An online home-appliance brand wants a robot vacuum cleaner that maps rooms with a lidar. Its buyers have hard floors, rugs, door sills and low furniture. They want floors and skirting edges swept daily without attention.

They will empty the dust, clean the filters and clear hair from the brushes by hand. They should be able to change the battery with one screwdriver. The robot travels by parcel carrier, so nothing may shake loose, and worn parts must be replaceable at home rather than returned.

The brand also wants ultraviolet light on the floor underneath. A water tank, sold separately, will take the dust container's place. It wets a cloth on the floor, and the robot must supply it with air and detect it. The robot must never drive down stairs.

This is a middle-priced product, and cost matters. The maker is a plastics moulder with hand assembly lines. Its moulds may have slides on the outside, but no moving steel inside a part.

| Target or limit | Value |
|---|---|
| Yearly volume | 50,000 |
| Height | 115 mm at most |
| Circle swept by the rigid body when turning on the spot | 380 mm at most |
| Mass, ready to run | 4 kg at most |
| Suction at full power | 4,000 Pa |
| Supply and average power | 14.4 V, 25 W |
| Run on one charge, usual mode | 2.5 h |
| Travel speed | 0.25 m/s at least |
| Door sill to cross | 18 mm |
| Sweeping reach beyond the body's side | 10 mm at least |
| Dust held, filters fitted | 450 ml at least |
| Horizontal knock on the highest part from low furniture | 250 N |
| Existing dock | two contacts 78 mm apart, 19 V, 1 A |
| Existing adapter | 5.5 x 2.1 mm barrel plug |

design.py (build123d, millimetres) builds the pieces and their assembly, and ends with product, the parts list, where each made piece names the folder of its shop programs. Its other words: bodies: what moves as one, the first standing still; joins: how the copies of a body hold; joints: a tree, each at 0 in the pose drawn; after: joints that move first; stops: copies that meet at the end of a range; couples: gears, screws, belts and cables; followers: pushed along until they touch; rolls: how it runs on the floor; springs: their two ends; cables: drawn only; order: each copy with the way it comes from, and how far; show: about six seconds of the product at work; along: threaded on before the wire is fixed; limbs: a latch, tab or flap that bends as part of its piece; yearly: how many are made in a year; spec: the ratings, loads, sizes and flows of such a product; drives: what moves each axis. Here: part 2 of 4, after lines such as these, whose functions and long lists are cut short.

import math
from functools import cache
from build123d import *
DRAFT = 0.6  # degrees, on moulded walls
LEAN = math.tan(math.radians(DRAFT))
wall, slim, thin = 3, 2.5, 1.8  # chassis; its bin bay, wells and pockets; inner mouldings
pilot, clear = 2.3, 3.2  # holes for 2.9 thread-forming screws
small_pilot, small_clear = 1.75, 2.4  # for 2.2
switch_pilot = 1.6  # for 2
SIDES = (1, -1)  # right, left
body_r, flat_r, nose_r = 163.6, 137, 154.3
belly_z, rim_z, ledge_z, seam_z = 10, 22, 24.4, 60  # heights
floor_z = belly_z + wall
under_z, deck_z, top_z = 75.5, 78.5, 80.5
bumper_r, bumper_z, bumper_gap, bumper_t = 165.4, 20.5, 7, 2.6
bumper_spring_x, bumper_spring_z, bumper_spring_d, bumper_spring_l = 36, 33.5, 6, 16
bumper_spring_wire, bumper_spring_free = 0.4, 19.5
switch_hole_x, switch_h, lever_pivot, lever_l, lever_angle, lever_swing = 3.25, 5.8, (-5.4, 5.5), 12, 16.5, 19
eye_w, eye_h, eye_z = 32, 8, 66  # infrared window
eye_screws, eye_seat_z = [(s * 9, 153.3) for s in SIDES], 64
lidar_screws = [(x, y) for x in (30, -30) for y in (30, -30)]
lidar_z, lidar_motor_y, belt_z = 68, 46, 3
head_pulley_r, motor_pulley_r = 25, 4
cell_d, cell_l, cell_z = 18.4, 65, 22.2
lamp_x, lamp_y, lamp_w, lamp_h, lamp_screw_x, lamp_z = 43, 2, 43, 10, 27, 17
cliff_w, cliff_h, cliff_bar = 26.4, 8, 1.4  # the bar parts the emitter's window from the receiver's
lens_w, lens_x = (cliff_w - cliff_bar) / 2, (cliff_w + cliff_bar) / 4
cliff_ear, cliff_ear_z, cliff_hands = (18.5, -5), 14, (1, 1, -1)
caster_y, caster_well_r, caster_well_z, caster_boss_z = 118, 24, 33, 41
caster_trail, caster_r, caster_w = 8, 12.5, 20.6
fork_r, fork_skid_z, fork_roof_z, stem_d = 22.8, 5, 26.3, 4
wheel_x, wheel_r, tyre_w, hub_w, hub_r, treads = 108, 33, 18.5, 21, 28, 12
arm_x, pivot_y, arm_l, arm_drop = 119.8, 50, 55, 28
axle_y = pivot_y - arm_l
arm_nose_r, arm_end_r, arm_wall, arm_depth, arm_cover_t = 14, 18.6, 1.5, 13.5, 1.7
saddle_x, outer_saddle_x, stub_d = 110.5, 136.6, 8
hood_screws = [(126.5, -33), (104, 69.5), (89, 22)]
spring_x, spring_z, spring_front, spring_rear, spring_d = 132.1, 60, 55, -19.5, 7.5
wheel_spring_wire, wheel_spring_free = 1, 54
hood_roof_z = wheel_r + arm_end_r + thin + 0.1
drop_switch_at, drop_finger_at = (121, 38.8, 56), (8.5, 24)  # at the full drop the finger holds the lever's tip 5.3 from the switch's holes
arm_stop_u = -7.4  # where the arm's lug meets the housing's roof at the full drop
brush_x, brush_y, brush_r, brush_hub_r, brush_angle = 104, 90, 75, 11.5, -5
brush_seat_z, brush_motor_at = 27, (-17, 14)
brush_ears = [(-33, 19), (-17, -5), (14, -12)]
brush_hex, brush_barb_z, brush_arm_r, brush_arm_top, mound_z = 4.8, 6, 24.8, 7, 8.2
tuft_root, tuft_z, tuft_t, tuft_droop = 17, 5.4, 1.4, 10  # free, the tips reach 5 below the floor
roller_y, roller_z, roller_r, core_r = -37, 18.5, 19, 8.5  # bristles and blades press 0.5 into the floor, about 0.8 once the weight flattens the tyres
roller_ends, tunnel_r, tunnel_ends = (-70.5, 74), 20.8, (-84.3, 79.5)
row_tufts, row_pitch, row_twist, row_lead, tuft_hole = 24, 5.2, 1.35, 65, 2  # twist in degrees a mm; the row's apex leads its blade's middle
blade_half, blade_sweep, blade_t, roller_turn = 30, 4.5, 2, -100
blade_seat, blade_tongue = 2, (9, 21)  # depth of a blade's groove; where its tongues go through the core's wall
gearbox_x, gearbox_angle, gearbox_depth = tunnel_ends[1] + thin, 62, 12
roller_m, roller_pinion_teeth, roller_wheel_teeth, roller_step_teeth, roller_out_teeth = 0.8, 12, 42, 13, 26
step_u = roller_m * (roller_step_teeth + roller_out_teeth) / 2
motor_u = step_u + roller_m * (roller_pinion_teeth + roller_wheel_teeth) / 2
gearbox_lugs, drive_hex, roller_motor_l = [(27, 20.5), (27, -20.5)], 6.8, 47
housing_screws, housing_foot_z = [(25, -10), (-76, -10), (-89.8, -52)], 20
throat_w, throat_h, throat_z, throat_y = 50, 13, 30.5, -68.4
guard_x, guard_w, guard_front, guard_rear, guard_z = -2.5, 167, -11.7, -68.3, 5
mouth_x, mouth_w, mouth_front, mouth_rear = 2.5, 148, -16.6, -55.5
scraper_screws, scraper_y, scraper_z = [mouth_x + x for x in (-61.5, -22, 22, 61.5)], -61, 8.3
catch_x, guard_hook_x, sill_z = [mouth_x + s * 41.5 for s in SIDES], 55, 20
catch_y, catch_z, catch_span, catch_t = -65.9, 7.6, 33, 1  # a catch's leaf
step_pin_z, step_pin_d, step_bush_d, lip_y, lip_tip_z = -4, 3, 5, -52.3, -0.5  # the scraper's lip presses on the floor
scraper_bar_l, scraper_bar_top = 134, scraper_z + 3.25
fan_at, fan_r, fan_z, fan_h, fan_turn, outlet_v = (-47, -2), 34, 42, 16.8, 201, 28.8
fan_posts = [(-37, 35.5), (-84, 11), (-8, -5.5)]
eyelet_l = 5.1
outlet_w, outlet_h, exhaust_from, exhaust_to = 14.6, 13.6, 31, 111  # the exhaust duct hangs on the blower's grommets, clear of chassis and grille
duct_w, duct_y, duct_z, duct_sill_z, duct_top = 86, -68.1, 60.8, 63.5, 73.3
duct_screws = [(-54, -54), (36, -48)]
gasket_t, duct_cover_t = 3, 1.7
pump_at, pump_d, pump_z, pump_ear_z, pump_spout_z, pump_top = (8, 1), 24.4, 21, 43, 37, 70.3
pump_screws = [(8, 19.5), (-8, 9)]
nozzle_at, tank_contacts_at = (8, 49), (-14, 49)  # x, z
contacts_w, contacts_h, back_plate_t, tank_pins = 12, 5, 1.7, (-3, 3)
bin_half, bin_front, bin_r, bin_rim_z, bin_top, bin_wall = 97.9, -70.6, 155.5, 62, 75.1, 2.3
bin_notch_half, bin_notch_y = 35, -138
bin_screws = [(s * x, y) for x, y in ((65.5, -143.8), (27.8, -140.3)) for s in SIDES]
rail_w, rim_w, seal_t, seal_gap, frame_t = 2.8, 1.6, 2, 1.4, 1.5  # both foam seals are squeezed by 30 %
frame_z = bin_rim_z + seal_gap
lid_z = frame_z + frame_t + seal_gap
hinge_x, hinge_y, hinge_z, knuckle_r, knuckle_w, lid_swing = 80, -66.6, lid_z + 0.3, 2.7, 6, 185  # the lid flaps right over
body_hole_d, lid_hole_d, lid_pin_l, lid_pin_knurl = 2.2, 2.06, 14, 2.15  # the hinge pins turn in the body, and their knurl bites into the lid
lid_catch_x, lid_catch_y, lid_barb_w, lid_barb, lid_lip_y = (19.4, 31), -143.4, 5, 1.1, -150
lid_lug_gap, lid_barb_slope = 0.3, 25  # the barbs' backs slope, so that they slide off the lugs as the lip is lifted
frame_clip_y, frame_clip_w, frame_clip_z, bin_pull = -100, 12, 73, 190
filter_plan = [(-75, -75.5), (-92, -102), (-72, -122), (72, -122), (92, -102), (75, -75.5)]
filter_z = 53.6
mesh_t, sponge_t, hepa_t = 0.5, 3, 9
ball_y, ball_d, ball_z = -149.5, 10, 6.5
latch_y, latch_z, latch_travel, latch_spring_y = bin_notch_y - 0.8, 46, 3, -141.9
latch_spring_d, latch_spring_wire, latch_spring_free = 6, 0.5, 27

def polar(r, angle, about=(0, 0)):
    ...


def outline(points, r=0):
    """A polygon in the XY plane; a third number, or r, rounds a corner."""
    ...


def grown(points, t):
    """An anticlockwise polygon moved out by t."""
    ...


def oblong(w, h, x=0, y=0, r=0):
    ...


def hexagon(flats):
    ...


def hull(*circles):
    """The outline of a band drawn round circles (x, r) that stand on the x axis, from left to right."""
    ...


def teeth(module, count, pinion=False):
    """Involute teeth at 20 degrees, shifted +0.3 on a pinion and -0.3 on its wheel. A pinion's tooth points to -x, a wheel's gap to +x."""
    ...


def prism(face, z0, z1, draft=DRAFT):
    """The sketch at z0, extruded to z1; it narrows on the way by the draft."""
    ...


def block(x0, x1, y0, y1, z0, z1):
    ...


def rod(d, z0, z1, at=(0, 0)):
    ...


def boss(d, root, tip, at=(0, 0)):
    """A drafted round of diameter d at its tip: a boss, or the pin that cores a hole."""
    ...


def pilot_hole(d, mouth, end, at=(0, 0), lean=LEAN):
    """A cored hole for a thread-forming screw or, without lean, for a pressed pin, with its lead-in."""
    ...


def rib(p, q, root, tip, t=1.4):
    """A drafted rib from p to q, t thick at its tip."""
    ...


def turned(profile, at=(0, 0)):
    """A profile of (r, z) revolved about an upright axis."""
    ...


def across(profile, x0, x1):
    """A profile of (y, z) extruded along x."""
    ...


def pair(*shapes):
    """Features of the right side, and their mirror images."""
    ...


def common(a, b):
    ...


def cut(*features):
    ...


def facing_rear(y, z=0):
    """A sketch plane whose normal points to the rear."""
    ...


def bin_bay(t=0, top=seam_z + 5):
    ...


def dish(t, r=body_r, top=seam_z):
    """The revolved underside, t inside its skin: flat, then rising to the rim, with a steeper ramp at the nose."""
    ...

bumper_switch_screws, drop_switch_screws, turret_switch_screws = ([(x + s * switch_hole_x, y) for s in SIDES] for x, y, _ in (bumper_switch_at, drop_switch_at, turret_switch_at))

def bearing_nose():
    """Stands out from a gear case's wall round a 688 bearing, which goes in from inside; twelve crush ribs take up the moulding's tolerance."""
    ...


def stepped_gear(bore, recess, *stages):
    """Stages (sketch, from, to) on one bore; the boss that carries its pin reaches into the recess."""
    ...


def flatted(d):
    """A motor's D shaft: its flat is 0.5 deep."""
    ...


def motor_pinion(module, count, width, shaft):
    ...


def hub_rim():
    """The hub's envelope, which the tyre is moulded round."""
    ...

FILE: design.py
def make_tyre():
    with BuildPart() as tyre:
        with BuildSketch(Plane.XZ):
            add(outline([(hub_r - 1, -tyre_w / 2), (wheel_r, -tyre_w / 2, 0.8), (wheel_r, tyre_w / 2, 0.8), (hub_r - 1, tyre_w / 2)]))
        revolve(axis=Axis.Z)
        cut(hub_rim())
        groove = outline([(wheel_r - 2.5, -2.6), (wheel_r + 1, -3.3), (wheel_r + 1, 3.3), (wheel_r - 2.5, 2.6)])  # lets in the square edge of a sill
        cut(*[prism(groove, -tyre_w, tyre_w, 0).rotate(Axis.Z, (k + 0.5) * 360 / treads) for k in range(treads)])  # straight across, as the edge lies
    return tyre.part


def hood_room(t):
    """The room over the right wheel and its arm, grown by t."""
    arch = rod(2 * (wheel_r + 1.5 + t), 80, 140).moved(Plane.YZ.location * Pos(axle_y, wheel_r))
    over_wheel = common(arch, prism(oblong(24.2 + 2 * t, 90, 108, axle_y), wheel_r, 75))
    front = [(outer_saddle_x + t, 58), (saddle_x + 2.5, 68), (saddle_x + 2.5 - t, 68)] if t == thin else [(outer_saddle_x + t, 70), (saddle_x + 2.5 - t, 70)]
    over_arm = prism(outline([(saddle_x + 2.5 - t, -25.5 - t), (outer_saddle_x + t, -25.5 - t), *front]), wheel_r, wheel_r + arm_end_r + 0.05 + t + 0.05 * (t > 0))
    return over_wheel + over_arm


def make_right_wheel_housing():
    pivot = Plane.YZ.location * Pos(pivot_y, wheel_r)
    roof = hood_roof_z
    with BuildPart() as housing:
        add(hood_room(thin))
        with BuildSketch(Plane.XY.offset(wheel_r)):
            for at, size in zip([(125.5, -31.5), (106.5, 69.5), (90, 22)], [(11.4, 12.4), (14.4, 9.4), (11, 9)]):
                with Locations(at):
                    RectangleRounded(*size, 2)
        extrude(amount=2)
        add(rib((100.5, 65.6), (saddle_x + 1.5, 65.6), wheel_r + 1, wheel_r + 11))
        add([turned([(2.88, wheel_r), (2.9, wheel_r - 1.3), (3.3, wheel_r - 1.8), (4.15, wheel_r - 1.8), (4.2, wheel_r)], p) for p in hood_screws[:2]])  # sockets that locate it on the chassis's posts
        cut(hood_room(0))
        hook = [(-7.4, roof - 1 - spring_z), (-7.2, 2.3), (-1, 2.3), (-0.7, -0.55), (0.8, -0.55), (0.85, 2.3), (3, 2.3), (3.1, -2.6), (-0.3, -6), (-0.3, roof - 1 - spring_z)]
        add(common(across([(spring_rear + u, spring_z + v) for u, v in hook], spring_x - 2, spring_x + 2), rib((spring_x, 0), (spring_x, -31), roof - 1, spring_z + 3, 2.2)))  # the spring's hook
        cut(block(spring_x - 1.6, spring_x + 1.6, spring_rear - 0.3, spring_rear + 3.4, roof - 4, roof + 1))
        add([boss(4.6, roof - 1, drop_switch_at[2], p) for p in drop_switch_screws])
        cut(rod(2 * arm_nose_r - 0.1, 105, 116).moved(pivot), rod(stub_d + 0.3, 134, 140).moved(pivot))
        cut(block(spring_x - 2, spring_x + 2, pivot_y + arm_stop_u, 70, roof - 4, roof + 1), block(arm_x + 2.2, spring_x, pivot_y + 5.8, 70, roof - 4, roof + 1))  # for the arm's lug and finger
        cut(*[rod(clear, 30, 40, p) for p in hood_screws], *[rod(switch_pilot, roof - 3, 60, p) for p in drop_switch_screws])
    return housing.part


def make_left_wheel_housing():
    with BuildPart() as housing:
        add(make_right_wheel_housing())
        mirror(about=Plane.YZ, mode=Mode.REPLACE)
    return housing.part


def coil(d, wire, length):
    with BuildPart() as spring:
        with BuildSketch():
            Circle(d / 2)
            Circle(d / 2 - wire, mode=Mode.SUBTRACT)
        extrude(amount=length)
    return spring.part


def make_wheel_spring():
    return coil(spring_d, wheel_spring_wire, spring_front - spring_rear)


def make_bumper_spring():
    return coil(bumper_spring_d, bumper_spring_wire, bumper_spring_l)


def make_latch_spring():
    return coil(latch_spring_d, latch_spring_wire, latch_z - rim_z - 2)


# ---------------------------------------------------------------- caster and side brushes

def fork_dome(t):
    return turned([(0, fork_skid_z + t), (10, fork_skid_z + t), (fork_r - 0.2 - t, 13 + t, 6 - t), (fork_r - t, 30 + t), (0, 30 + t)])


def fork_pocket(t):
    return prism((Face(Wire.make_circle(21.2 + t)) & oblong(37 + 2 * t, 40 + 2 * t, 0, -14.3, 13 + t)).face(), fork_skid_z - 1, fork_roof_z + t)


def make_caster_fork():
    axle = Plane.YZ.location * Pos(-caster_trail, caster_r)
    with BuildPart() as fork:
        add(fork_dome(0))
        cut(common(fork_dome(thin) - fork_pocket(thin), prism(oblong(60, 30, 0, 13), 32, fork_skid_z)), fork_pocket(0))  # cored out ahead of the wheel
        add(pair(common(rib((caster_w / 2 + 2.1, -16.8), (caster_w / 2 + 2.1, 3.9), fork_roof_z + 1, 10.6, 3.2), fork_dome(0.1))))
        add(boss(8.6, fork_roof_z + 1, caster_well_z - 0.45))
        cut(rod(3.02, -14.2, 14.2).moved(axle), block(-14.2, 14.2, -caster_trail - 1.3, -caster_trail + 1.3, 8, caster_r), rod(stem_d - 0.04, 20, 40))
    return fork.part


def make_caster_wheel():
    half = caster_w / 2
    with BuildPart() as wheel:
        with BuildSketch(Plane.XZ):
            with BuildLine():
                ThreePointArc((9.8, -half), (caster_r, 0), (9.8, half))
                Polyline((9.8, half), (8.6, half), (8.4, 1.2), (3.6, 1.2), (3.4, half), (1.66, half), (1.55, 0), (1.66, -half), (3.4, -half), (3.6, -1.2), (8.4, -1.2), (8.6, -half), (9.8, -half))
            make_face()
        revolve(axis=Axis.Z)
    return wheel.part


stem_head_d, stem_head_h, stem_l, stem_groove, stem_groove_w = 7, 1.4, 17.4, caster_boss_z + 0.1 - fork_roof_z, 0.65


def make_caster_stem():
    r = stem_d / 2
    with BuildPart() as stem:
        with BuildSketch(Plane.XZ):
            add(outline([(0, -stem_head_h), (stem_head_d / 2 - 0.4, -stem_head_h), (stem_head_d / 2, 0.4 - stem_head_h), (stem_head_d / 2, 0), (r, 0), (r, stem_groove), (1.6, stem_groove),
                         (1.6, stem_groove + stem_groove_w), (r, stem_groove + stem_groove_w), (r, stem_l - 0.4), (r - 0.4, stem_l), (0, stem_l)]))
        revolve(axis=Axis.Z)
    return stem.part


tuft_l = brush_r - tuft_root
tuft_place = Pos(tuft_root, 0, tuft_z) * Rot(0, tuft_droop, 0)


def side_tuft(bent):
    """Bought nylon bristles, fused at the root and fanning out in five locks. They leave the hub straight, and the floor bends them flat."""
    fan = [(0, -1.6), (8, -1.6), (8, -2.3)]
    for k in range(-2, 3):
        fan += [(tuft_l - 0.2 * k * k, 2 * k - 0.8), (tuft_l - 0.2 * k * k, 2 * k + 0.8), (34 + 8 * (k % 2), (1.45 + 0.2 * (k % 2)) * (k + 0.5))]
    slope, held, half = math.tan(math.radians(tuft_droop)), brush_arm_r - tuft_root + 0.5, tuft_t / 2
    lands = held + 2 * (tuft_z - slope * held - half) / slope
    with BuildPart() as tuft:
        with BuildSketch(Plane.XZ):
            with BuildLine():
                for side in (half, -half):
                    root = Line((0, tuft_z + side), (held, tuft_z + side - slope * held))
                    if bent:
                        TangentArc(root @ 1, (lands, half + side), tangent=root % 1)
                        Line((lands, half + side), (tuft_l, half + side))
                    else:
                        Line(root @ 1, (tuft_l, tuft_z + side - slope * tuft_l))
                for x, z in ((0, tuft_z), (tuft_l, half if bent else tuft_z - slope * tuft_l)):
                    Line((x, z - half), (x, z + half))
            make_face()
        extrude(amount=6, both=True)
        extrude(outline([*fan[:-1], (8, 2.3), (8, 1.6), (0, 1.6)]), amount=10, both=True, mode=Mode.INTERSECT)
    return tuft.part


def make_side_tuft():
    return side_tuft(True)


def side_tufts():
    """As they lie in the hub's mould."""
    return [side_tuft(False).moved(Rot(0, 0, a) * Pos(tuft_root, 0)) for a in (0, 120, 240)]


def make_side_brush_hub():
    with BuildPart() as hub:
        with BuildSketch(Plane.XZ):
            add(outline([(0, 2.8), (brush_hub_r - 0.1, 2.8, 1), (brush_hub_r, 4.6), (brush_hub_r - 0.1, 12), (brush_hub_r - 1.7, 12), (brush_hub_r - 1.8, 4.8), (4.6, 4.8), (4.4, 15), (0, 15)]))
        revolve(axis=Axis.Z)
        arm = across([(10.4, 2.8), (22, 2.8), (brush_arm_r, 2.4), (brush_arm_r, 5.6), (tuft_root, brush_arm_top), (10.4, brush_arm_top)], -2.7, 2.7)
        add([arm.rotate(Axis.Z, a - 90) for a in (0, 120, 240)])
        cut(prism(hexagon(brush_hex + 0.1), 15, 2), boss(6.2, 2, brush_barb_z), *side_tufts())
    return hub.part


# ---------------------------------------------------------------- roller, its housing, gearbox and guard

roller_axis = Plane.YZ.location * Pos(roller_y, roller_z)
gearbox_place = roller_axis * Pos(0, 0, gearbox_x) * Rot(0, 0, gearbox_angle)
lug_places = [(gearbox_place * Pos(*p)).position for p in gearbox_lugs]


def tunnel(t):
    """The roller's room, grown by t."""
    r, (x0, x1) = tunnel_r + t, tunnel_ends
    arch = Face(Wire([Edge.make_three_point_arc((r, 0), (0, r), (-r, 0)), *Wire.make_polygon([(-r, 0), (-r - 0.1, floor_z - roller_z), (r + 0.1, floor_z - roller_z), (r, 0)], close=False).edges()]))
    return common(prism(arch, -100, 100, 0).moved(roller_axis), prism(oblong(x1 - x0 + 2 * t, 60, (x0 + x1) / 2, roller_y), floor_z, 50))


def throat(depth=24):
    return prism(oblong(throat_w, throat_h, r=3), 0, -depth).moved(facing_rear(throat_y, throat_z).location)


def tank_holes():
    """In the back plate, for the water tank's nozzle and contacts."""
    return [shape.moved(facing_rear(throat_y).location) for shape in (rod(5, 0, -2.2, nozzle_at), prism(oblong(contacts_w + 0.2, contacts_h + 0.2, *tank_contacts_at), 0, -2.2, 0))]


def make_nozzle():
    """Seals on the water tank's air port; a bead holds it in the plate, and the pump's tube pushes on behind."""
    with BuildPart() as nozzle:
        add(turned([(1, -8), (1.45, -8), (1.7, -6.5), (1.8, -3.8), (2.95, -2.1), (2.95, -back_plate_t), (2.55, -back_plate_t), (2.55, 0), (4.5, 0), (4.2, 1.4), (2.6, 1.4), (1.1, 0)]))
    return nozzle.part


def gearbox_holes():
    """In the housing's end: two pilot holes, and the hole for the boss that carries the step gear's pin."""
    return [hole.moved(gearbox_place) for hole in (*[pilot_hole(pilot, 0, -8, p) for p in gearbox_lugs], rod(6.9, 0, -thin - 0.4, (step_u, 0)))]


def make_brush_housing():
    with BuildPart() as housing:
        add(tunnel(thin))
        add([prism(oblong(throat_w + 2 * thin, 24, 0, throat_y + 12), throat_z - throat_h / 2 - thin, throat_z + throat_h / 2 + thin),
             common(across([(throat_y, sill_z), (throat_y + 1.4, sill_z), (throat_y + 1.9, throat_z), (throat_y + 1.5, seam_z), (throat_y, seam_z)], -70, 70), prism(oblong(115.7, 10, mouth_x, throat_y), sill_z, seam_z))])
        add([boss(5.6, 23, duct_z, p) for p in duct_screws])
        add(block(gearbox_x - 1, gearbox_x, roller_y - 16, roller_y + 16, floor_z, 33))
        add([prism(oblong(10, 5.4, gearbox_x - 4, p.Y), p.Z + 2.8, root, -DRAFT) for p, root in zip(lug_places, (38, floor_z))])
        add(rib((gearbox_x - 0.8, -22), (gearbox_x - 0.8, lug_places[1].Y), floor_z, lug_places[1].Z, 2))
        add(rib((-throat_w / 2 - 1.4, -59.2), (throat_w / 2 + 1.4, -59.2), throat_z - throat_h / 2 - 1, 15, 1.2))
        cut(block(gearbox_x, 90, -70, 0, 0, 70))
        with BuildSketch(Plane.XY.offset(housing_foot_z)):
            for (x, y), (dx, dy) in zip(housing_screws, [(0, -1.5), (0, -1.5), (1.5, 0)]):
                with Locations((x + dx, y + dy)):
                    RectangleRounded(7.6 + 2 * abs(dx), 7.6 + 2 * abs(dy), 1)
        extrude(amount=2)
        cut(tunnel(0), throat(), *tank_holes())
        # saddle for the idle end's bearing block
        add(common(rib((-77.2, -60), (-77.2, -14), 41, floor_z, 2), tunnel(thin / 2)) - prism(oblong(10, 12.4, -77, roller_y), floor_z, roller_z + 6.05))
        cut(rod(20.6, 75, 85).moved(roller_axis), block(75, 85, roller_y - 10.3, roller_y + 10.3, 10, roller_z), *[rod(clear, 18, 24, p) for p in housing_screws])
        cut(*[pilot_hole(pilot, duct_z, 41, p) for p in duct_screws], *gearbox_holes())
    return housing.part


def gearbox_plan(t=0):
    return hull((0, 13.5 - t), (step_u, 19.8 - t), (motor_u, 13 - t))


def gearbox_ears(w):
    """They stand out far enough for the screws' heads to pass the case's wall."""
    return [hull((-w, w / 2), (0, w / 2)).moved(Pos(u, v) * Rot(0, 0, math.copysign(90, v))) for u, v in gearbox_lugs]


def make_gearbox_plate():
    nose, seat = bearing_nose()
    with BuildPart() as plate:
        add([prism(gearbox_plan(), 0, 1.5, 0), *[prism(ear, 0, 1.5, 0) for ear in gearbox_ears(7.4)], nose, boss(6.5, 1, 1.8, (step_u, 0)), boss(6.5, 0.5, step_pin_z - 1.2, (step_u, 0))])
        add(prism(gearbox_plan(1.65), 1.5, 1.9, 0) - prism(gearbox_plan(2.7), 1.5, 1.9, 0))  # locates the case
        cut(seat, rod(10.1, -1, 3, (motor_u, 0)), pilot_hole(step_pin_d - 0.03, 1.8, step_pin_z, (step_u, 0), 0), *[rod(2.7, -1, 3, (motor_u, s * 8)) for s in SIDES], *[rod(clear, -1, 3, p) for p in gearbox_lugs])
    return plate.part


def make_gearbox_case():
    with BuildPart() as case:
        add(prism(gearbox_plan(), 1.5, gearbox_depth))
        fillet(case.edges().group_by(Axis.Z)[-1], 2)
        add([prism(ear, 1.5, 4.5) for ear in gearbox_ears(7.4)])
        cut(prism(gearbox_plan(1.5), 1.5, gearbox_depth - 1.5))
        add([boss(6.5, gearbox_depth - 1, 10.2, (step_u, 0)), rib((-6, -3), (-6, 3), gearbox_depth - 1, 6.4)])
        cut(pilot_hole(step_pin_d + 0.08, 10.2, gearbox_depth + 0.5, (step_u, 0)), *[rod(clear, 0, 6, p) for p in gearbox_lugs])
    return case.part


def make_roller_pinion():
    return motor_pinion(roller_m, roller_pinion_teeth, 3.9, 2.3)


def make_roller_step_gear():
    """Runs on an oil-soaked bronze bush, which is pressed in."""
    return stepped_gear(step_bush_d - 0.08, 0, (teeth(roller_m, roller_step_teeth, True), 0, 4.7), (teeth(roller_m, roller_wheel_teeth), 4.7, 8.2))


def make_roller_drive_gear():
    with BuildPart() as gear:
        extrude(teeth(roller_m, roller_out_teeth).moved(Pos(0, 0, 2.2)), amount=4)
        add(turned([(0, -6.5), (3.9, -6.5), (3.965, -6.2), (4.04, 1.3), (4.8, 1.3), (4.8, 3), (0, 3)]))
        add(prism(hexagon(drive_hex - 0.1), -6.5, -11.5, 1))
        cut(boss(3.4, 6.2, -9.8))
    return gear.part


cap_l, cap_spigot_r, tuft_depth = 6, 5.5, 2.9
core_ends = roller_ends[0] + cap_l, roller_ends[1] - cap_l
blade_barb_r = cap_spigot_r - LEAN * (core_ends[1] - blade_tongue[0]) - 0.03
blade_places = [Rot(0, 0, a) * Plane(origin=(0, 0, 0), x_dir=(0, 0, -1), z_dir=(1, 0, 0)).location for a in range(0, 360, 90)]
row_stations = [row_pitch * (k - (row_tufts - 1) / 2) for k in range(row_tufts)]
tuft_places = [Pos(0, 0, x) * Rot(0, 0, a + row_lead - row_twist * abs(x)) * Plane.YZ.location for a in range(0, 360, 90) for x in row_stations]


def chevron(t):
    """A blade's plan, t thick."""
    x, y = blade_half, blade_sweep
    return outline([(-x, -y - t / 2), (0, y - t / 2), (x, -y - t / 2), (x, t / 2 - y), (0, y + t / 2), (-x, t / 2 - y)])


def along_roller(r, z=0):
    """A cylinder along the roller, in a blade's frame."""
    return rod(2 * r, -40, 40).moved(Pos(0, 0, z) * Plane.YZ.location)


def blade_foot(draft=0, top=roller_r):
    """A blade down to the floor of its groove, with its two tongues; with draft, the room for it in the core."""
    plan = prism(chevron(blade_t), 2.4, top, -draft)
    tongue = prism(oblong(blade_tongue[1] - blade_tongue[0], 16, sum(blade_tongue) / 2), 2.4, core_r, -draft)
    return (plan - along_roller(core_r, -blade_seat)).fuse(*pair(common(plan, tongue)))


def roller_bore():
    return [boss(2 * (cap_spigot_r - LEAN * abs(end)), end, 0) for end in core_ends]


def make_roller_core():
    """As moulded: a groove with two windows for each blade"""
    with BuildPart() as core:
        with BuildSketch(Plane.XY.offset(core_ends[0])):
            Circle(core_r)
        extrude(amount=core_ends[1] - core_ends[0])
        cut(*roller_bore(), *[blade_foot(DRAFT, core_r + 1).moved(at) for at in blade_places])
    return core.part


def make_roller_tube():
    """The core, with a hole drilled for each tuft."""
    with BuildPart() as tube:
        add(make_roller_core())
        cut(*[rod(tuft_hole, 4, core_r + 1).moved(at) for at in tuft_places])
    return tube.part


def cap_profile():
    """A flared hair guard on a spigot that is cemented into the tube."""
    r = cap_spigot_r - 0.03
    return [(0, 0), (5.8, 0), (6, 3.6), (7.8, 3.6), (11, 0), (13, 0), (13, 0.8), (core_r, cap_l), (r, cap_l), (r - 0.06, 11.5), (r - 0.5, 12), (0, 12)]


def make_roller_drive_cap():
    with BuildPart() as cap:
        add(turned(cap_profile()))
        cut(prism(hexagon(drive_hex + 0.2), 0, 5.5), boss(7, 12, 7.3))
    return cap.part


def make_roller_idle_cap():
    with BuildPart() as cap:
        add(turned(cap_profile()))
        cut(boss(2.91, 0, 8), turned([(2.8, 12), (4.2, 12), (4.1, 2), (2.9, 2)]), boss(5.7, 12, 9.5))
    return cap.part


def make_bearing_block():
    with BuildPart() as holder:
        add(prism(oblong(12, 12, r=2), 0, 8.5))
        cut(turned([(0, 0), (3.9, 0), (3.48, 0.4), (3.46, 4.5), (2.8, 4.5), (2.7, 7), (0, 7)]))
    return holder.part


def make_roller_tuft():
    """A bundle of bought nylon bristles, folded round an anchor wire that bites into its hole."""
    r = tuft_hole / 2 + 0.02
    with BuildPart() as tuft:
        add(turned([(0, core_r - tuft_depth), (r, core_r - tuft_depth), (r, core_r), (row_pitch / 2 - 0.1, roller_r - 0.17), (0, roller_r - 0.17)]))
    return tuft.part


def make_roller_blade():
    """Stands in a groove of the core; the barbs of its two tongues spread inside the core's bore."""
    with BuildPart() as blade:
        add(blade_foot())
        add(along_roller(roller_r), mode=Mode.INTERSECT)
        barb = common(prism(chevron(blade_t + 1.2), 2.4, core_r, 0), block(*blade_tongue, -8, 8, 0, core_r))
        add(pair(common(barb, along_roller(blade_barb_r))))
    return blade.part

def guard_tray(t):
    profile = [(guard_front - t, belly_z + t), (guard_front - t, 8.4 + 0.85 * t), (-22 - 0.15 * t, guard_z + t), (scraper_y - 2.6 + 0.2 * t, guard_z + t), (guard_rear + t, 7.5 + 0.6 * t), (guard_rear + t, belly_z + t)]
    return common(across(profile, -100, 100), prism(oblong(guard_w - 2 * t, 56.7, guard_x, -40, 2), belly_z + 2, 0))


def guard_catch():
    """A leaf held at both ends, with two barbs above it and a T-shaped tab behind; pressing the tab draws the barbs off the chassis."""
    y, t, top = catch_y, catch_t, floor_z + 2.6
    leaf = across([(y + 0.02, 6.3), (y + t - 0.02, 6.3), (y + t, catch_z), (y + t - 0.03, belly_z), (y + 0.03, belly_z), (y, catch_z)], -catch_span / 2 - 1, catch_span / 2 + 1)
    arm = prism(oblong(8.4, t - 0.06, 0, y + t / 2), belly_z, top)
    barb = across([(y + 0.5, floor_z + 0.1), (y - 0.8, floor_z + 0.1), (y - 0.8, floor_z + 0.7), (y + 0.2, top - 0.1), (y + 0.5, top - 0.1)], 1.4, 4)
    return leaf.fuse(arm, *pair(barb), rib((0, guard_rear + 0.5), (0, y + 0.5), 7.2, 9.6, 2.3), rib((-6, guard_rear + 0.6), (6, guard_rear + 0.6), 7.2, 9.6, 1.15))


def make_roller_guard():
    front, bed_y = guard_front, catch_y + catch_t + 1.1
    with BuildPart() as guard:
        add(guard_tray(0))
        cut(guard_tray(thin))
        cut(block(mouth_x - mouth_w / 2, mouth_x + mouth_w / 2, scraper_y, 0, 0, 9) - guard_tray(0).moved(Pos(0, 0, 0.3)))  # the bars lie back between the two skids
        add([block(mouth_x - 68, mouth_x + 68, mouth_rear, bed_y - 0.2, guard_z + 1, scraper_z), rib((-75.5, roller_y - 5), (-75.5, roller_y + 5), 6, roller_z - 6.05, 2), rib((-80.5, roller_y - 5), (-80.5, roller_y + 5), 6, roller_z + 1, 1.6)])
        cut(prism(oblong(mouth_w, mouth_front - mouth_rear, mouth_x, (mouth_front + mouth_rear) / 2), 0, 12, 0), rod(20.8, 70, 85).moved(roller_axis))
        add([rib((mouth_x + s * 68.2, -58.8), (guard_x + s * (guard_w / 2 - 1), -58.8), guard_z + 1, belly_z) for s in SIDES])  # close the suction chamber beside the scraper
        for x in catch_x:
            add(block(x - catch_span / 2 - 2.5, x + catch_span / 2 + 2.5, guard_rear + 1.5, bed_y - 0.1, 7.2, belly_z))
            cut(*[prism(oblong(w, bed_y - y, x, (bed_y + y) / 2), catch_z, end, -DRAFT) for w, y in ((25, -70), (catch_span, catch_y - 1)) for end in (0, 12)])
            add(guard_catch().moved(Pos(x, 0)))
        # hooks that go in first, and the rib that keeps them in
        add(pair(across([(front - 1.4, 9), (front - 0.1, 9), (front, floor_z + 0.1), (front + 1.5, floor_z + 0.1), (front + 1.5, floor_z + 0.8), (front - 0.3, floor_z + 1.6), (front - 1.35, floor_z)], guard_hook_x - 5.5, guard_hook_x + 5.5)))
        add(prism(oblong(20, 1.6, mouth_x, catch_y + 0.95), 7, floor_z - 1))
        cut(*[rod(small_clear, 0, 12, (x, scraper_y)) for x in scraper_screws], *[rod(4.8, 0, guard_z + thin, (x, scraper_y)) for x in scraper_screws])
    return guard.part


def make_scraper():
    with BuildPart() as scraper:
        add(across([(scraper_y - 2.7, scraper_z), (mouth_rear + 0.1, scraper_z), (lip_y - 0.5, lip_tip_z), (lip_y + 0.5, lip_tip_z), (mouth_rear + 1.2, scraper_z), (mouth_rear + 0.4, scraper_z + 1), (scraper_y - 2.7, scraper_z + 1)], mouth_x - 68, mouth_x + 68))
        cut(*[rod(4, 0, 12, (x, scraper_y)) for x in scraper_screws])
    return scraper.part


def make_scraper_bar():
    with BuildPart() as bar:
        with BuildSketch(Plane.XY.offset(scraper_z + 0.85)):
            with Locations((mouth_x, scraper_y + 1)):
                RectangleRounded(scraper_bar_l, 7.4, 1)
        extrude(amount=scraper_bar_top - scraper_z - 0.85)
        add([boss(4, scraper_z + 2, floor_z - 0.2, (x, scraper_y - 0.3)) for x in scraper_screws])
        add([boss(3.9, scraper_z + 2, scraper_z, (x, scraper_y)) for x in scraper_screws])  # the screws clamp on collars, which squeeze the rubber by 15 %
        cut(*[rod(small_pilot, 0, 15, (x, scraper_y)) for x in scraper_screws])
    return bar.part


def make_scraper_seal():
    """Lies on the scraper bar; the brush housing's rear wall squeezes it by a quarter and shuts the suction chamber."""
    with BuildPart() as seal:
        with BuildSketch():
            RectangleRounded(scraper_bar_l, 2.6, 0.5)
        extrude(amount=seal_t)
    return seal.part


# ---------------------------------------------------------------- air way

fan_place = Pos(*fan_at, fan_z) * Rot(0, 0, fan_turn)
duct_mouth_h = 8.8
duct_mouth_z = duct_sill_z + duct_mouth_h / 2
inlet_d = 30


def duct_plan(t=0):
    x, y = fan_at
    corners = [(-duct_w / 2, duct_y), (duct_w / 2, duct_y), (duct_w / 2, duct_y + 5), (x - 8, y + 37), (x - 29, y + 6), (-duct_w / 2, duct_y + 5)]
    return outline([(*p, r - t if r else 0) for p, r in zip(grown(corners, -t), (0, 0, 4, 12, 15, 0))])


def make_duct_base():
    with BuildPart() as duct:
        add(prism(duct_plan(), duct_top, duct_z))
        with BuildSketch(Plane.XY.offset(duct_z)):
            for (x, y), s in zip(duct_screws, SIDES):
                with Locations((x + 3 * s, y)):
                    SlotOverall(15, 9)
        extrude(amount=thin)
        cut(prism(duct_plan(thin), duct_top, duct_z + thin), rod(inlet_d, 55, 65, fan_at), *[rod(clear, 55, 65, p) for p in duct_screws])
        cut(prism(oblong(duct_w - 8, 8, 0, duct_y), duct_sill_z, duct_top + 1, -DRAFT))
    return duct.part


def make_duct_cover():
    with BuildPart() as cover:
        extrude(duct_plan().moved(Pos(0, 0, duct_top)), amount=duct_cover_t)
        add(prism(duct_plan(thin + 0.15), duct_top, duct_top - 1, 0) - prism(duct_plan(thin + 1.3), duct_top, duct_top - 1, 0))
        add(block(4.2 - duct_w / 2, duct_w / 2 - 4.2, duct_y, duct_y + 2.5, duct_top - 1, duct_top))
    return cover.part


def make_exhaust_duct():
    with BuildPart() as duct:
        add(prism(oblong(outlet_w + 3, outlet_h + 3, r=3), 0, exhaust_to - exhaust_from, -DRAFT))
        cut(prism(oblong(outlet_w - 0.1, outlet_h - 0.1, r=1.5), 0, exhaust_to - exhaust_from, -DRAFT))
    return duct.part


def frame_gasket(w, h, web):
    with BuildPart() as gasket:
        with BuildSketch():
            RectangleRounded(w + 2 * web, h + 2 * web, 3)
            RectangleRounded(w, h, 2, mode=Mode.SUBTRACT)
        extrude(amount=gasket_t)
    return gasket.part


def make_inlet_gasket():
    return frame_gasket(throat_w, throat_h, 3.8)


def make_outlet_gasket():
    return frame_gasket(duct_w - 8, duct_mouth_h - 0.2, 3.1)


def make_blower_gasket():
    with BuildPart() as gasket:
        with BuildSketch():
            Circle(inlet_d / 2 + 4)
            Circle(inlet_d / 2, mode=Mode.SUBTRACT)
        extrude(amount=gasket_t)
    return gasket.part


# ---------------------------------------------------------------- bin

def bin_plan(t=0, side=0, rear=0):
    """The bin's outline at its floor, less t; side and rear widen it for the rim."""
    half, r, front, notch = bin_half - t + side, bin_r - t + rear, bin_front - t, bin_notch_half + t
    on_rim = lambda x: (x, -math.sqrt(r * r - x * x))
    edges = [Edge.make_three_point_arc(on_rim(s * half), on_rim(s * 70), on_rim(s * notch)) for s in SIDES]
    edges += Wire.make_polygon([on_rim(half), (half, front), (-half, front), on_rim(-half)], close=False).edges()
    edges += Wire.make_polygon([on_rim(notch), (notch - 3, bin_notch_y + t), (3 - notch, bin_notch_y + t), on_rim(-notch)], close=False).edges()
    face = Face(Wire(edges))
    return face if face.normal_at().Z > 0 else -face


flare, bin_rim_foot = LEAN * (bin_rim_z - belly_z), seam_z + 0.05
bin_side = bin_half + flare


def bin_tub(t):
    return common(prism(bin_plan(t), belly_z, bin_rim_z + t, -DRAFT), dish(t, top=70))


def bin_inlet(y0=-74):
    return prism(oblong(throat_w, throat_h, r=3), -y0, 60, -DRAFT).moved(facing_rear(0, throat_z).location)


def hinge_pin_hole(d, x0, x1):
    return rod(d, x0, x1).moved(Plane.YZ.location * Pos(hinge_y, hinge_z))


def body_knuckle():
    """Right side. The open lid's edge leans on the foot of its front face."""
    rear, front, top = hinge_y - knuckle_r, hinge_y + knuckle_r + 0.15, hinge_z + knuckle_r
    profile = [(bin_front - 0.5, 57), (front - 0.5, 57), (front - 0.04, 57.5), (front, bin_rim_z - 1), (front - 0.09, top, knuckle_r - 0.1), (rear, top, knuckle_r - 0.1), (rear - 0.5, bin_rim_z), (bin_front - 0.5, bin_rim_z)]
    return common(across(profile, hinge_x - 1, hinge_x + knuckle_w + 1), rib((hinge_x + knuckle_w / 2, -75), (hinge_x + knuckle_w / 2, -60), 56, top + 1, knuckle_w - 0.1))


def make_bin_body():
    with BuildPart() as body:
        add(bin_tub(0))
        add(prism(bin_plan(-flare, rail_w, rim_w), bin_rim_z, bin_rim_foot, 0))  # rides on the chassis
        add(pair(body_knuckle(), block(lid_catch_x[0] - 0.2, lid_catch_x[0] + lid_barb_w + 2, bin_notch_y + 0.5, lid_catch_y + lid_lug_gap, bin_rim_foot, bin_rim_z)))  # for the lid's hinges and catch
        add([boss(4.8, bin_rim_z, rim_z + 2, p) for p in bin_screws])
        cut(bin_tub(bin_wall), bin_inlet(), *pair(hinge_pin_hole(body_hole_d, hinge_x - 1, hinge_x + knuckle_w + 1)), *[pilot_hole(small_pilot, rim_z + 2, rim_z + 10, p) for p in bin_screws], *[boss(2.2, bin_rim_z, 38, p) for p in bin_screws])
    return body.part


flap_root, flap_t = 6, 0.5  # thin enough for the air to lift it in the usual mode


def make_inlet_flap():
    """Cemented along its top; the air lifts it, and it keeps the dust in when the bin is carried."""
    with BuildPart() as flap:
        with BuildSketch():
            RectangleRounded(throat_w + 6, throat_h + 11, 2)
        extrude(amount=flap_t)
    return flap.part


def filter_tray(t):
    return prism(outline(grown(filter_plan, t), 2 + t), filter_z - t, frame_z + frame_t, -DRAFT)


def clip_window(top):
    """Under the right clip's barb, outside the seals."""
    return prism(oblong(1.7, frame_clip_w + 0.2, bin_side + 0.9, frame_clip_y), frame_z - 1, top)


def frame_clip():
    """Right side. A thumb on its ramp bends it off the lid."""
    tip, back, top, barb_z = bin_side + 0.7, bin_side + 3.1, bin_top - 0.1, frame_clip_z + 0.05
    hook = outline([(tip, frame_z), (back, frame_z), (back - 0.3, top), (tip + 0.9, top), (tip, barb_z + 0.4)])
    blade = common(Solid.extrude(Plane.XZ * hook, (0, -bin_r, 0)), prism(oblong(10, frame_clip_w, back, frame_clip_y), frame_z, top))
    ear = block(bin_side - 1, back, frame_clip_y - frame_clip_w / 2 - 3, frame_clip_y + frame_clip_w / 2 + 3, frame_z, frame_z + frame_t)
    return ear + blade - clip_window(barb_z)


def make_filter_frame():
    """Clips under the lid and swings up with it, filters and all."""
    with BuildPart() as frame:
        add([prism(bin_plan(-flare), frame_z, frame_z + frame_t, 0), filter_tray(1.6)])
        lip = prism(bin_plan(bin_wall + 0.15 - flare), frame_z + 1, lid_z + 1.5, 0) - prism(bin_plan(bin_wall + 1.55 - flare), 50, 70, 0)
        add([lip - block(-80, 80, -80, -60, 50, 70), *pair(frame_clip())])  # the lip locates it in the lid
        add(prism(oblong(42, 6, 0, bin_notch_y + 6.2, 2.9), frame_z, frame_z - 0.8, 0))  # thumb pad
        cut(filter_tray(0))
        with BuildSketch(Plane.XY.offset(filter_z - 2)):
            add(outline(grown(filter_plan, -2), 1.5))
            with Locations(*[(s * 41, -100) for s in SIDES]):
                Rectangle(5, 60, mode=Mode.SUBTRACT)
        extrude(amount=3, mode=Mode.SUBTRACT)
    return frame.part


def rim_seal(width, gap=0):
    with BuildPart() as seal:
        with BuildSketch():
            add(bin_plan(-flare))
            add(bin_plan(width - flare), mode=Mode.SUBTRACT)
            if gap:
                with Locations((0, bin_front)):
                    Rectangle(gap, 10, mode=Mode.SUBTRACT)
        extrude(amount=seal_t)
    return seal.part


def make_bin_seal():
    """Under the filter frame, all round the body's rim."""
    return rim_seal(bin_wall + 1)


def make_lid_seal():
    """On the filter frame, under the lid's wall; its ends meet the outlet's gasket."""
    return rim_seal(bin_wall, duct_w - 8)


def filter_layer(t, play=0.2):
    with BuildPart() as layer:
        extrude(outline(grown(filter_plan, -play), 2), amount=t)
    return layer.part


def make_filter_mesh():
    return filter_layer(mesh_t)


def make_filter_sponge():
    return filter_layer(sponge_t)


def make_hepa_filter():
    """Bought: pleated media in a frame."""
    with BuildPart() as hepa:
        add(filter_layer(hepa_t, 0))  # its foam edge is drawn as the tray squeezes it
        pleats = [block(x - 1, x + 1, -130, -70, hepa_t - 6, hepa_t) for x in range(-84, 85, 4)]
        cut(common(Compound(pleats), prism(outline(grown(filter_plan, -3.4)), 0, 10, 0)))
    return hepa.part


def lid_outlet():
    return block(4 - duct_w / 2, duct_w / 2 - 4, -75, -65, lid_z - 1, duct_sill_z + duct_mouth_h)


def lid_catch():
    """A lip on two thin leaves, with a barbed leg under each end. Lifting the lip swings the barbs out from under the body's lugs."""
    (x0, x1), y, hook_z = lid_catch_x, lid_catch_y, bin_rim_foot - 0.05
    leg = rib((x0 + 0.2, y - 0.85), (x1 - 0.2, y - 0.85), bin_top - 0.5, hook_z - 3, 1.5)
    back = [(y + d, hook_z - (d - lid_lug_gap) * math.tan(math.radians(lid_barb_slope))) for d in (-0.5, lid_barb)]
    barb = across([*back, (y + lid_barb, hook_z - 0.8), (y - 0.1, hook_z - 3), (y - 0.5, hook_z - 3)], x0 + 0.2, x0 + lid_barb_w)
    leaf = block(x0 + lid_barb_w + 0.6, x1, y - 0.5, bin_notch_y + 0.5, bin_top - 1.3, bin_top)
    gusset = across([(y - 1, bin_top - 1), (y - 1, bin_top - 9), (lid_lip_y + 1, bin_top - 2.4), (lid_lip_y + 1, bin_top - 1)], x1 - 3.4, x1 - 2)
    return prism(outline([(-x1, y), (x1, y), (x1, lid_lip_y, 2), (-x1, lid_lip_y, 2)]), bin_top - thin, bin_top, 0).fuse(*pair(leg, barb, leaf, gusset))


def lid_knuckle():
    """Right side."""
    at, x = Plane.YZ.location * Pos(hinge_y, hinge_z), hinge_x - 4.1
    web = across([(bin_front - 0.5, hinge_z), (hinge_y + knuckle_r - 0.1, hinge_z), (hinge_y + 1.7, hinge_z + 1.9), (bin_front - 0.5, hinge_z + 6)], 60, 90)
    return common(rod(2 * knuckle_r, 60, 90).moved(at) + web, rib((x, -75), (x, -60), 63, bin_top, 7.5))


def make_bin_lid():
    """Hinged along the front; one finger lifts the catch in the notch at the rear."""
    holders = [((x, -121.5), (x, -114)) for x in (-60, -20, 20, 60)] + [((x, -83), (x, -76)) for x in (-65, -44, 44, 65)]
    ledge = rib((bin_side, frame_clip_y - frame_clip_w / 2), (bin_side, frame_clip_y + frame_clip_w / 2), lid_z, frame_clip_z, 2.7)  # for the filter frame's clip
    with BuildPart() as lid:
        add(prism(bin_plan(-flare), lid_z, bin_top))
        add([lid_catch(), *pair(lid_knuckle(), ledge)])
        cut(prism(bin_plan(bin_wall - flare), lid_z, bin_top - thin), lid_outlet(), *pair(hinge_pin_hole(lid_hole_d, hinge_x - 9, hinge_x)))
        add([rib(p, q, bin_top - 1, filter_z + mesh_t + sponge_t + hepa_t) for p, q in holders])  # hold the filters down
    return lid.part


def latch_window(y0=-158):
    return prism(oblong(28, 12 + latch_travel, r=2), -y0, 175, -DRAFT).moved(facing_rear(0, latch_z + 10 - latch_travel / 2).location)


def make_bin_fascia():
    floor_top = rim_z + 2
    with BuildPart() as fascia:
        add(turned([(bin_r + 0.5, rim_z), (body_r - 0.45, rim_z), (body_r + 0.05, bin_top), (body_r - 2, bin_top), (body_r - 2.5, floor_top), (bin_r + 0.5, floor_top)]))
        add(common(bin_bay(-0.5, 80), block(-140, 140, -200, -112, 0, 80)), mode=Mode.INTERSECT)
        add(prism(outline([(-31.5, bin_notch_y - 0.3), (-34.3, -153), (-28, -158), (28, -158), (34.3, -153), (31.5, bin_notch_y - 0.3)]), rim_z, floor_top, 0))
        # holder of the ball
        add([prism(oblong(42, 18.6, 0, ball_y, 1), rim_z, 15) - prism(oblong(39, 15.6, 0, ball_y), 15, rim_z), rib((-20, ball_y), (20, ball_y), rim_z + 1, 15), boss(18.4, rim_z + 1, 10, (0, ball_y))])
        cut(boss(15.1, 9, rim_z, (0, ball_y)), rod(2.7, rim_z, floor_top, (0, ball_y)))
        # guides of the latch and its spring
        add(pair(rib((18, bin_notch_y - 1), (18, -160.6), rim_z + 1, 68), rib((4, bin_notch_y - 1), (4, latch_spring_y - 4.6), rim_z + 1, latch_z - latch_travel)))
        add(rib((-4, latch_spring_y - 4), (4, latch_spring_y - 4), rim_z + 1, latch_z - latch_travel))
        cut(latch_window(), *[rod(small_clear, 20, 26, p) for p in bin_screws])
    return fascia.part


def make_bin_latch():
    """Pressed down, it draws its hook out of the deck. z points to the rear."""
    with BuildPart() as latch:
        add([prism(oblong(33.7, 20, 0, 10, 1), 0, 21.4), prism(oblong(27.6, 11.9, 0, 10, 2), 21, 25)])
        cut(prism(oblong(30, 16.4, 0, 10, 0.5), 0, 19.2), prism(oblong(23.8, 8.3, 0, 10, 0.5), 19, 23.2))
        add(across([(19.5, 0), (under_z - latch_z - 0.6, 0), (under_z - latch_z + 2, 2.8), (under_z - latch_z + 2, 3.4), (19.5, 3.4)], -6.5, 6.5))
        cut(*[block(-10, 10, y - 0.5, y + 0.5, 24.6, 26) for y in (7, 10, 13)])
    return latch.part


# ---------------------------------------------------------------- bought parts

def pan_screw(d, length, head, high, tip):
    with BuildPart() as screw:
        add(turned([(0, -length), (0.1 * d if tip > 1 else 0.38 * d, -length), (d / 2, tip - length), (d / 2, 0), (head / 2, 0), (head / 2, 0.55 * high), (0.32 * head, high), (0, high)]))
        with BuildSketch(Plane.XY.offset(high)):
            Rectangle(0.5 * head, 0.12 * head)
            Rectangle(0.12 * head, 0.5 * head)
        extrude(amount=-0.5 * high, mode=Mode.SUBTRACT)
    return screw.part


def make_lid_pin():
    with BuildPart() as pin:
        add(dowel(2, lid_pin_l))
        with BuildSketch(Plane.XY.offset(0.5)):
            add(outline([polar(lid_pin_knurl / 2 if k % 2 else 0.95, 15 * k) for k in range(24)]))
        extrude(amount=5)
    return pin.part


def dowel(d, length):
    with BuildPart() as pin:
        Cylinder(d / 2, length, align=(Align.CENTER, Align.CENTER, Align.MIN))
        chamfer(pin.edges().filter_by(GeomType.CIRCLE), 0.1 * d)
    return pin.part


def make_roller_pin():
    """A grooved pin: the ridges beside its three grooves bite into the cap."""
    with BuildPart() as pin:
        add(dowel(3, 14))
        cut(*[block(1.25, 2, -0.15, 0.15, 7, 14).rotate(Axis.Z, a) for a in (0, 120, 240)])
    return pin.part


def ring(bore, outside, width):
    return coil(outside, (outside - bore) / 2, width)


def make_e_clip():
    with BuildPart() as clip:
        with BuildSketch():
            Circle(3.5)
            Circle(1.6, mode=Mode.SUBTRACT)
            Rectangle(4, 2.7, align=(Align.MIN, Align.CENTER), mode=Mode.SUBTRACT)
        extrude(amount=0.6)
    return clip.part


def can_motor(d, length, nose, shaft, pitch, thread, board=0):
    """A brushed motor's can behind its face at z = 0, with two tapped holes, its terminals or its encoder board."""
    with BuildPart() as motor:
        add(turned([(0, 1.4), (nose / 2, 1.4), (nose / 2, 0), (d / 2, 0, 1), (d / 2, 2 - length), (d / 2 - 0.5, 2 - length), (d / 2 - 0.5, -length), (0, -length)]))
        add([block(-1.2, 1.2, s * (d / 2 - 4), s * (d / 2 - 3.5), -length, -length - (1 if board else 4)) for s in SIDES])
        if board:
            add([rod(d - 2, -length - 1, -length - 2.2), block(-5, 5, 7.4, 10, -length - 2.2, -length - 5.5), block(-5, 5, -7.4, -9, -length - 2.2, -length - 4)])
        cut(rod(shaft + 0.1, -60, 5), rod(d - 7, -6, 5 - length), *[rod(thread, 0, -4.5, (0, s * pitch / 2)) for s in SIDES])
    return motor.part


def armature(d, length, shaft, seat, out, magnet=0):
    with BuildPart() as rotor:
        add([rod(shaft, -length - (5 if magnet else 0.5), seat), prism(flatted(shaft), seat, out, 0), rod(d - 8, -6.1, 5.1 - length)])
        if magnet:
            add(rod(magnet, -length - 2.8, -length - 5))
    return rotor.part


def tapped(d, pitch, apart):
    return [{"male": False, "d": d, "pitch": pitch, "from": [0, s * apart / 2, 0], "to": [0, s * apart / 2, -4.5]} for s in SIDES]


def make_right_side_gearmotor():
    with BuildPart() as unit:
        with BuildSketch():
            Circle(13)
            with Locations(brush_motor_at):
                Circle(13)
        extrude(amount=13)
        with BuildSketch():
            for x, y in brush_ears:
                near = brush_motor_at if x < -20 else (0, 0)
                with Locations(Pos((0.8 * x + 0.2 * near[0]), (0.8 * y + 0.2 * near[1])) * Rot(0, 0, math.degrees(math.atan2(y - near[1], x - near[0])))):
                    SlotOverall(15, 7.4)
        extrude(amount=2)
        add([rod(24.4, 13, 31, brush_motor_at), rod(7, 31, 32.5, brush_motor_at), rod(8.8, 0, -4)])
        cut(rod(6.1, -5, 11), rod(20, 2, 8), *[rod(clear, -1, 3, p) for p in brush_ears])
    return unit.part


def make_left_side_gearmotor():
    with BuildPart() as unit:
        add(make_right_side_gearmotor())
        mirror(about=Plane.YZ, mode=Mode.REPLACE)
    return unit.part


def make_side_output():
    """Its split tip clicks into the brush."""
    tip, barb_z = 3 - brush_seat_z, brush_barb_z - brush_seat_z
    with BuildPart() as shaft:
        add([rod(6, 15 - brush_seat_z, 10.9), rod(19, 2.1, 7.9), prism(hexagon(brush_hex), 15 - brush_seat_z, tip)])
        add(across([(-2.2, tip), (2.2, tip), (2.8, barb_z - 0.6), (2.3, barb_z), (-2.3, barb_z), (-2.8, barb_z - 0.6)], -1.3, 1.3))
        cut(block(-4, 4, -0.6, 0.6, tip, tip + 10))
    return shaft.part


def make_blower():
    outlet = Plane.YZ.location * Pos(outlet_v, fan_h / 2)
    ears = [(fan_place.inverse() * Pos(*p, fan_z)).position for p in fan_posts]
    with BuildPart() as blower:
        add(turned([(0, -12), (12, -12, 1), (12, 0), (fan_r, 0, 1.5), (fan_r, fan_h, 1.5), (0, fan_h)]))
        add(prism(oblong(outlet_w, outlet_h, r=1.5), 0, exhaust_from + 6, 0).moved(outlet))
        with BuildSketch():
            for p in ears:
                with Locations(Rot(0, 0, math.degrees(math.atan2(p.Y, p.X))) * Pos(p.length - 4, 0)):
                    SlotOverall(17, 9)
        extrude(amount=2)
        cut(rod(2 * fan_r - 3, 1.5, fan_h - 1.5), rod(inlet_d - 2, 5, 20), prism(oblong(outlet_w - 2.4, outlet_h - 2.4, r=0.5), 1.2, 50, 0).moved(outlet), rod(3.1, -10, 2), *[rod(6, -1, 3, (p.X, p.Y)) for p in ears])
    return blower.part


def make_impeller():
    with BuildPart() as impeller:
        add(turned([(0, -9.9), (1.5, -9.9), (1.5, 2.2), (27, 2.2), (27, 3.2), (6, 3.6), (3, 9), (0, 9)]))
        add([block(0, 15, -0.45, 0.45, 3, 12.5).moved(Rot(0, 0, 40 * k) * Pos(15, 0) * Rot(0, 0, 55)) for k in range(9)])
        add(turned([(13, 14.8), (13, 13), (14.5, 12), (27, 12), (27, 13), (15, 13), (14, 14.8)]))
    return impeller.part


def make_fan_grommet():
    with BuildPart() as grommet:
        add(turned([(2, 0), (4.3, 0), (4.3, 2), (3, 2), (3, 4), (4.3, 4), (4.3, 5), (2, 5)]))
    return grommet.part


def make_eyelet():
    """The screw clamps this, and not the grommet round it."""
    with BuildPart() as eyelet:
        add(turned([(clear / 2, 0), (2, 0), (2, 4.8), (3.8, 4.8), (3.8, eyelet_l), (clear / 2, eyelet_l)]))
    return eyelet.part


def make_lidar_base():
    with BuildPart() as base:
        with BuildSketch():
            add(hull((0, 35), (lidar_motor_y, 14)).rotate(Axis.Z, 90))
            for x, y in lidar_screws:
                with Locations(Pos(0.85 * x, 0.85 * y) * Rot(0, 0, 45 * x / y)):
                    SlotOverall(21.5, 8.5)
        extrude(amount=-2)
        add([rod(68, -2, -6), rod(25, 0, 8), rod(24.4, -2, -14.5, (0, lidar_motor_y)), block(-37, -30, -6, 6, -2, -7)])  # tray, bearing post, motor, socket
        cut(*[rod(clear, -3, 1, p) for p in lidar_screws], rod(2.1, -13, 1, (0, lidar_motor_y)))
    return base.part


def grooved(r, z0, z1):
    return [(r + 0.8, z0), (r + 0.8, belt_z - 1.2), (r, belt_z - 0.8), (r, belt_z + 0.8), (r + 0.8, belt_z + 1.2), (r + 0.8, z1)]


def make_lidar_head():
    with BuildPart() as head:
        add(turned([(12.55, 0.1), *grooved(head_pulley_r, 0.1, 5), (26, 10), (26, 26, 2), (0, 26), (0, 8.1), (12.55, 8.1)]))
        cut(*[rod(d, 20, 30).moved(Plane.XZ.location * Pos(x, 20) * Rot(0, 180, 0)) for x, d in ((9, 9), (-10, 6))])  # receiver and laser
    return head.part


def make_lidar_pulley():
    with BuildPart() as pulley:
        add(turned([(0, -12.9), (1, -12.9), (1, 0.6), *grooved(motor_pulley_r, 0.6, 5), (0, 5)]))
    return pulley.part


def make_lidar_belt():
    with BuildPart() as belt:
        with BuildSketch(Plane.XY.offset(belt_z)):
            add(hull((0, head_pulley_r + 1.4), (lidar_motor_y, motor_pulley_r + 1.4)), rotation=90)
            add(hull((0, head_pulley_r), (lidar_motor_y, motor_pulley_r)), rotation=90, mode=Mode.SUBTRACT)
        extrude(amount=0.7, both=True)
    return belt.part


def make_battery():
    """Eight 18650 cells side by side in a sleeve, the protection board with its three contact plates along their rear ends."""
    with BuildPart() as pack:
        with BuildSketch(Plane.XZ):
            with GridLocations(cell_d, 0, 8, 1):
                Circle(cell_d / 2)
            Rectangle(7 * cell_d, cell_d - 5)
        extrude(amount=cell_l / 2, both=True)
        add(block(-60, 60, -cell_l / 2, -cell_l / 2 - 5, -7, 7))
    return pack.part


def make_micro_switch():
    """D2F size, with contacts or with a light barrier inside. Its lever stands on the +y side; the mounting holes are at y = 0."""
    with BuildPart() as switch:
        add([block(-6.4, 6.4, -1.5, 4.8, 0, switch_h), *[block(x - 0.45, x + 0.45, -1.5, -5, 2.7, 3.1) for x in (-5.08, 0, 5.08)]])
        add([block(-6.4, -4.4, 4.8, 6.3, z, z + 1.1) for z in (0, switch_h - 1.1)])
        cut(*[rod(2.1, 0, 6, (s * switch_hole_x, 0)) for s in SIDES], rod(0.85, 0, 6, lever_pivot))
    return switch.part


def make_switch_lever():
    at = Pos(*lever_pivot) * Rot(0, 0, lever_angle)
    with BuildPart() as lever:
        add([rod(0.8, 0, switch_h, lever_pivot), block(0, lever_l, -0.15, 0.15, 1.2, switch_h - 1.2).moved(at)])
        add(prism(outline([(-6.4, 4.8), (-6.1, 4.8), (-5.4, 5.4), (-5.5, 5.7)]), 1.2, switch_h - 1.2, 0))  # the heel that it rests on
    return lever.part


def make_tact_switch():
    with BuildPart() as switch:
        add(block(-3, 3, -3, 3, 0, 3.5))
        cut(rod(3.6, 1.7, 4))
    return switch.part


def make_rocker_switch():
    with BuildPart() as switch:
        add([block(-9.5, 9.5, -6.35, 6.35, -11, 0), block(-10.5, 10.5, -7.5, 7.5, 0, 2), *[block(s * 3.1, s * 3.9, -2.4, 2.4, -17.1, -11) for s in SIDES]])
        add(Solid.extrude(Plane.XZ.offset(-5) * outline([(-8, 2), (8, 2), (8.3, 5.1), (-8.3, 2.6)]), (0, -10, 0)))
        add(pair(Solid.extrude(Plane.XZ.offset(-2) * outline([(9.4, -8), (10.1, -2.6), (10.1, -2.05), (9.4, -2.05)]), (0, -4, 0))))  # snap wings
    return switch.part


def make_jack():
    with BuildPart() as jack:
        add(turned([(0, -13), (3.25, -13), (3.25, -8), (4, -8), (4, 0), (5, 0), (5, 2), (2.85, 2), (2.85, -7), (1, -7), (1, 0.5), (0, 0.5)]))  # for a 5.5 x 2.1 barrel plug
    return jack.part


def make_jack_nut():
    with BuildPart() as nut:
        extrude(hexagon(13), amount=4)
        Hole(4)
    return nut.part


def make_speaker():
    with BuildPart() as speaker:
        add(turned([(0, 1.5), (4, 1.5), (10.5, 0.4), (10.5, 0), (12.5, 0), (12.5, 2), (8, 4), (8, 7), (0, 7)]))
    return speaker.part


def make_lamp_board():
    with BuildPart() as lamp:
        add([prism(oblong(2 * lamp_screw_x + 6, 9, r=1), 0, 1.2, 0), block(-1.75, 1.75, -1.75, 1.75, 0, -1.6), block(12, 18, -2.2, 2.2, 1.2, 5.5)])
        cut(*[rod(small_clear, -1, 2, (s * lamp_screw_x, 0)) for s in SIDES])
    return lamp.part


def make_cliff_sensor():
    """Emitter and receiver stand in two chambers of an opaque case, whose middle wall goes down between the lenses to the chassis's bar."""
    with BuildPart() as sensor:
        add(prism(oblong(cliff_w + 0.8, cliff_h + 0.8, r=1), slim + 1, cliff_ear_z + 1.2, 0))
        cut(*[prism(oblong(lens_w - 1.4, cliff_h - 1.4, s * lens_x, 0, 1), slim, cliff_ear_z - 2, 0) for s in SIDES])
        add([block(-cliff_bar / 2, cliff_bar / 2, -cliff_h / 2 - 0.4, cliff_h / 2 + 0.4, slim, slim + 1), *[rod(4.8, cliff_ear_z - 2, slim, (s * 5.5, 0)) for s in SIDES]])
        with BuildSketch(Plane.XY.offset(cliff_ear_z)):
            with Locations((cliff_ear[0] - 3, cliff_ear[1])):
                SlotCenterToCenter(6, 5.2)
        extrude(amount=1.2)
        add(block(-4, 4, -2.2, 2.2, cliff_ear_z + 1.2, cliff_ear_z + 5.5))
        cut(rod(small_clear, cliff_ear_z, cliff_ear_z + 2, cliff_ear))
    return sensor.part


def make_left_cliff_sensor():
    with BuildPart() as sensor:
        add(make_cliff_sensor())
        mirror(about=Plane.YZ, mode=Mode.REPLACE)
    return sensor.part


def make_eye_sensor():
    """Behind the bumper's window, which it holds in: an obstacle emitter and receiver at the ends, and between them a left and a right receiver for the dock and the remote."""
    with BuildPart() as sensor:
        add(common(rod(2 * (bumper_r - bumper_t - 1.2 - LEAN * (eye_z - bumper_z)) - 0.1, eye_z - 4, eye_z + 4), block(-14, 14, 156, 170, 0, 90)))
        cut(*[block(x - 2.8, x + 2.8, 158, 170, eye_z - 3, eye_z + 3) for x in (-10.2, -3.4, 3.4, 10.2)])
        add([prism(oblong(5.2, 6, x, y + 0.4, 1), eye_seat_z - 1.2, eye_seat_z, 0) for x, y in eye_screws])
        cut(*[rod(small_clear, 60, eye_seat_z, p) for p in eye_screws])
    return sensor.part


def make_pump():
    """A diaphragm head under a 370 motor, in a bracket with two ears."""
    x, y = pump_at
    with BuildPart() as pump:
        add(turned([(0, pump_z), (pump_d / 2, pump_z, 1.5), (pump_d / 2, 39), (pump_d / 2 - 0.6, 39), (pump_d / 2 - 0.6, 39.5), (pump_d / 2, 39.5), (pump_d / 2, pump_top, 1), (3, pump_top), (3, pump_top + 1.5), (0, pump_top + 1.5)], pump_at))
        with BuildSketch(Plane.XY.offset(pump_ear_z)):
            for u, v in pump_screws:
                with Locations(Pos(0.2 * x + 0.8 * u, 0.2 * y + 0.8 * v) * Rot(0, 0, math.degrees(math.atan2(v - y, u - x)))):
                    SlotOverall(14.4, 7)
        extrude(amount=2)
        spout = turned([(0, 0), (1.55, 0), (1.55, pump_d / 2 + 2.6), (1.8, pump_d / 2 + 2.6), (1.4, pump_d / 2 + 4.5), (0, pump_d / 2 + 4.5)])
        add([spout.moved(facing_rear(y, pump_spout_z).location * Pos(x, 0)), *[block(x + s * 8 - 0.25, x + s * 8 + 0.25, y - 1.2, y + 1.2, pump_top, pump_top + 3) for s in SIDES]])
        cut(*[rod(clear, 40, 46, p) for p in pump_screws])
    return pump.part


def make_pump_tube():
    start, rise = pump_at[1] - pump_d / 2 - 0.8, nozzle_at[1] - pump_spout_z
    with BuildPart() as tube:
        with BuildLine(Plane.YZ.offset(pump_at[0])):
            FilletPolyline((start, pump_spout_z), (start - 8.5, pump_spout_z), (start - 8.5 - rise, nozzle_at[1]), (throat_y + 4, nozzle_at[1]), radius=12)
        with BuildSketch(facing_rear(start, pump_spout_z)):
            with Locations((pump_at[0], 0)):
                Circle(2.5)
                Circle(1.5, mode=Mode.SUBTRACT)
        sweep()
    return tube.part


def contact_block(w, pins, panel):
    """Holds spring pins, and snaps into a panel from the front."""
    x, back = w / 2, -panel - 2
    with BuildPart() as contacts:
        add([block(-x, x, -contacts_h / 2, contacts_h / 2, 0, back), block(-x - 1, x + 1, -contacts_h / 2 - 1, contacts_h / 2 + 1, 0, 0.6)])
        add(pair(Solid.extrude(Plane.XZ.offset(-1.5) * outline([(x - 0.1, back), (x + 0.5, -panel - 0.4), (x + 0.5, -panel - 0.05), (x - 0.1, -panel - 0.05)]), (0, -3, 0))))
        cut(*pair(block(x - 1.4, x - 0.7, -3, 3, back, 0)), *[rod(2, back, 1, (u, 0)) for u in pins])
    return contacts.part
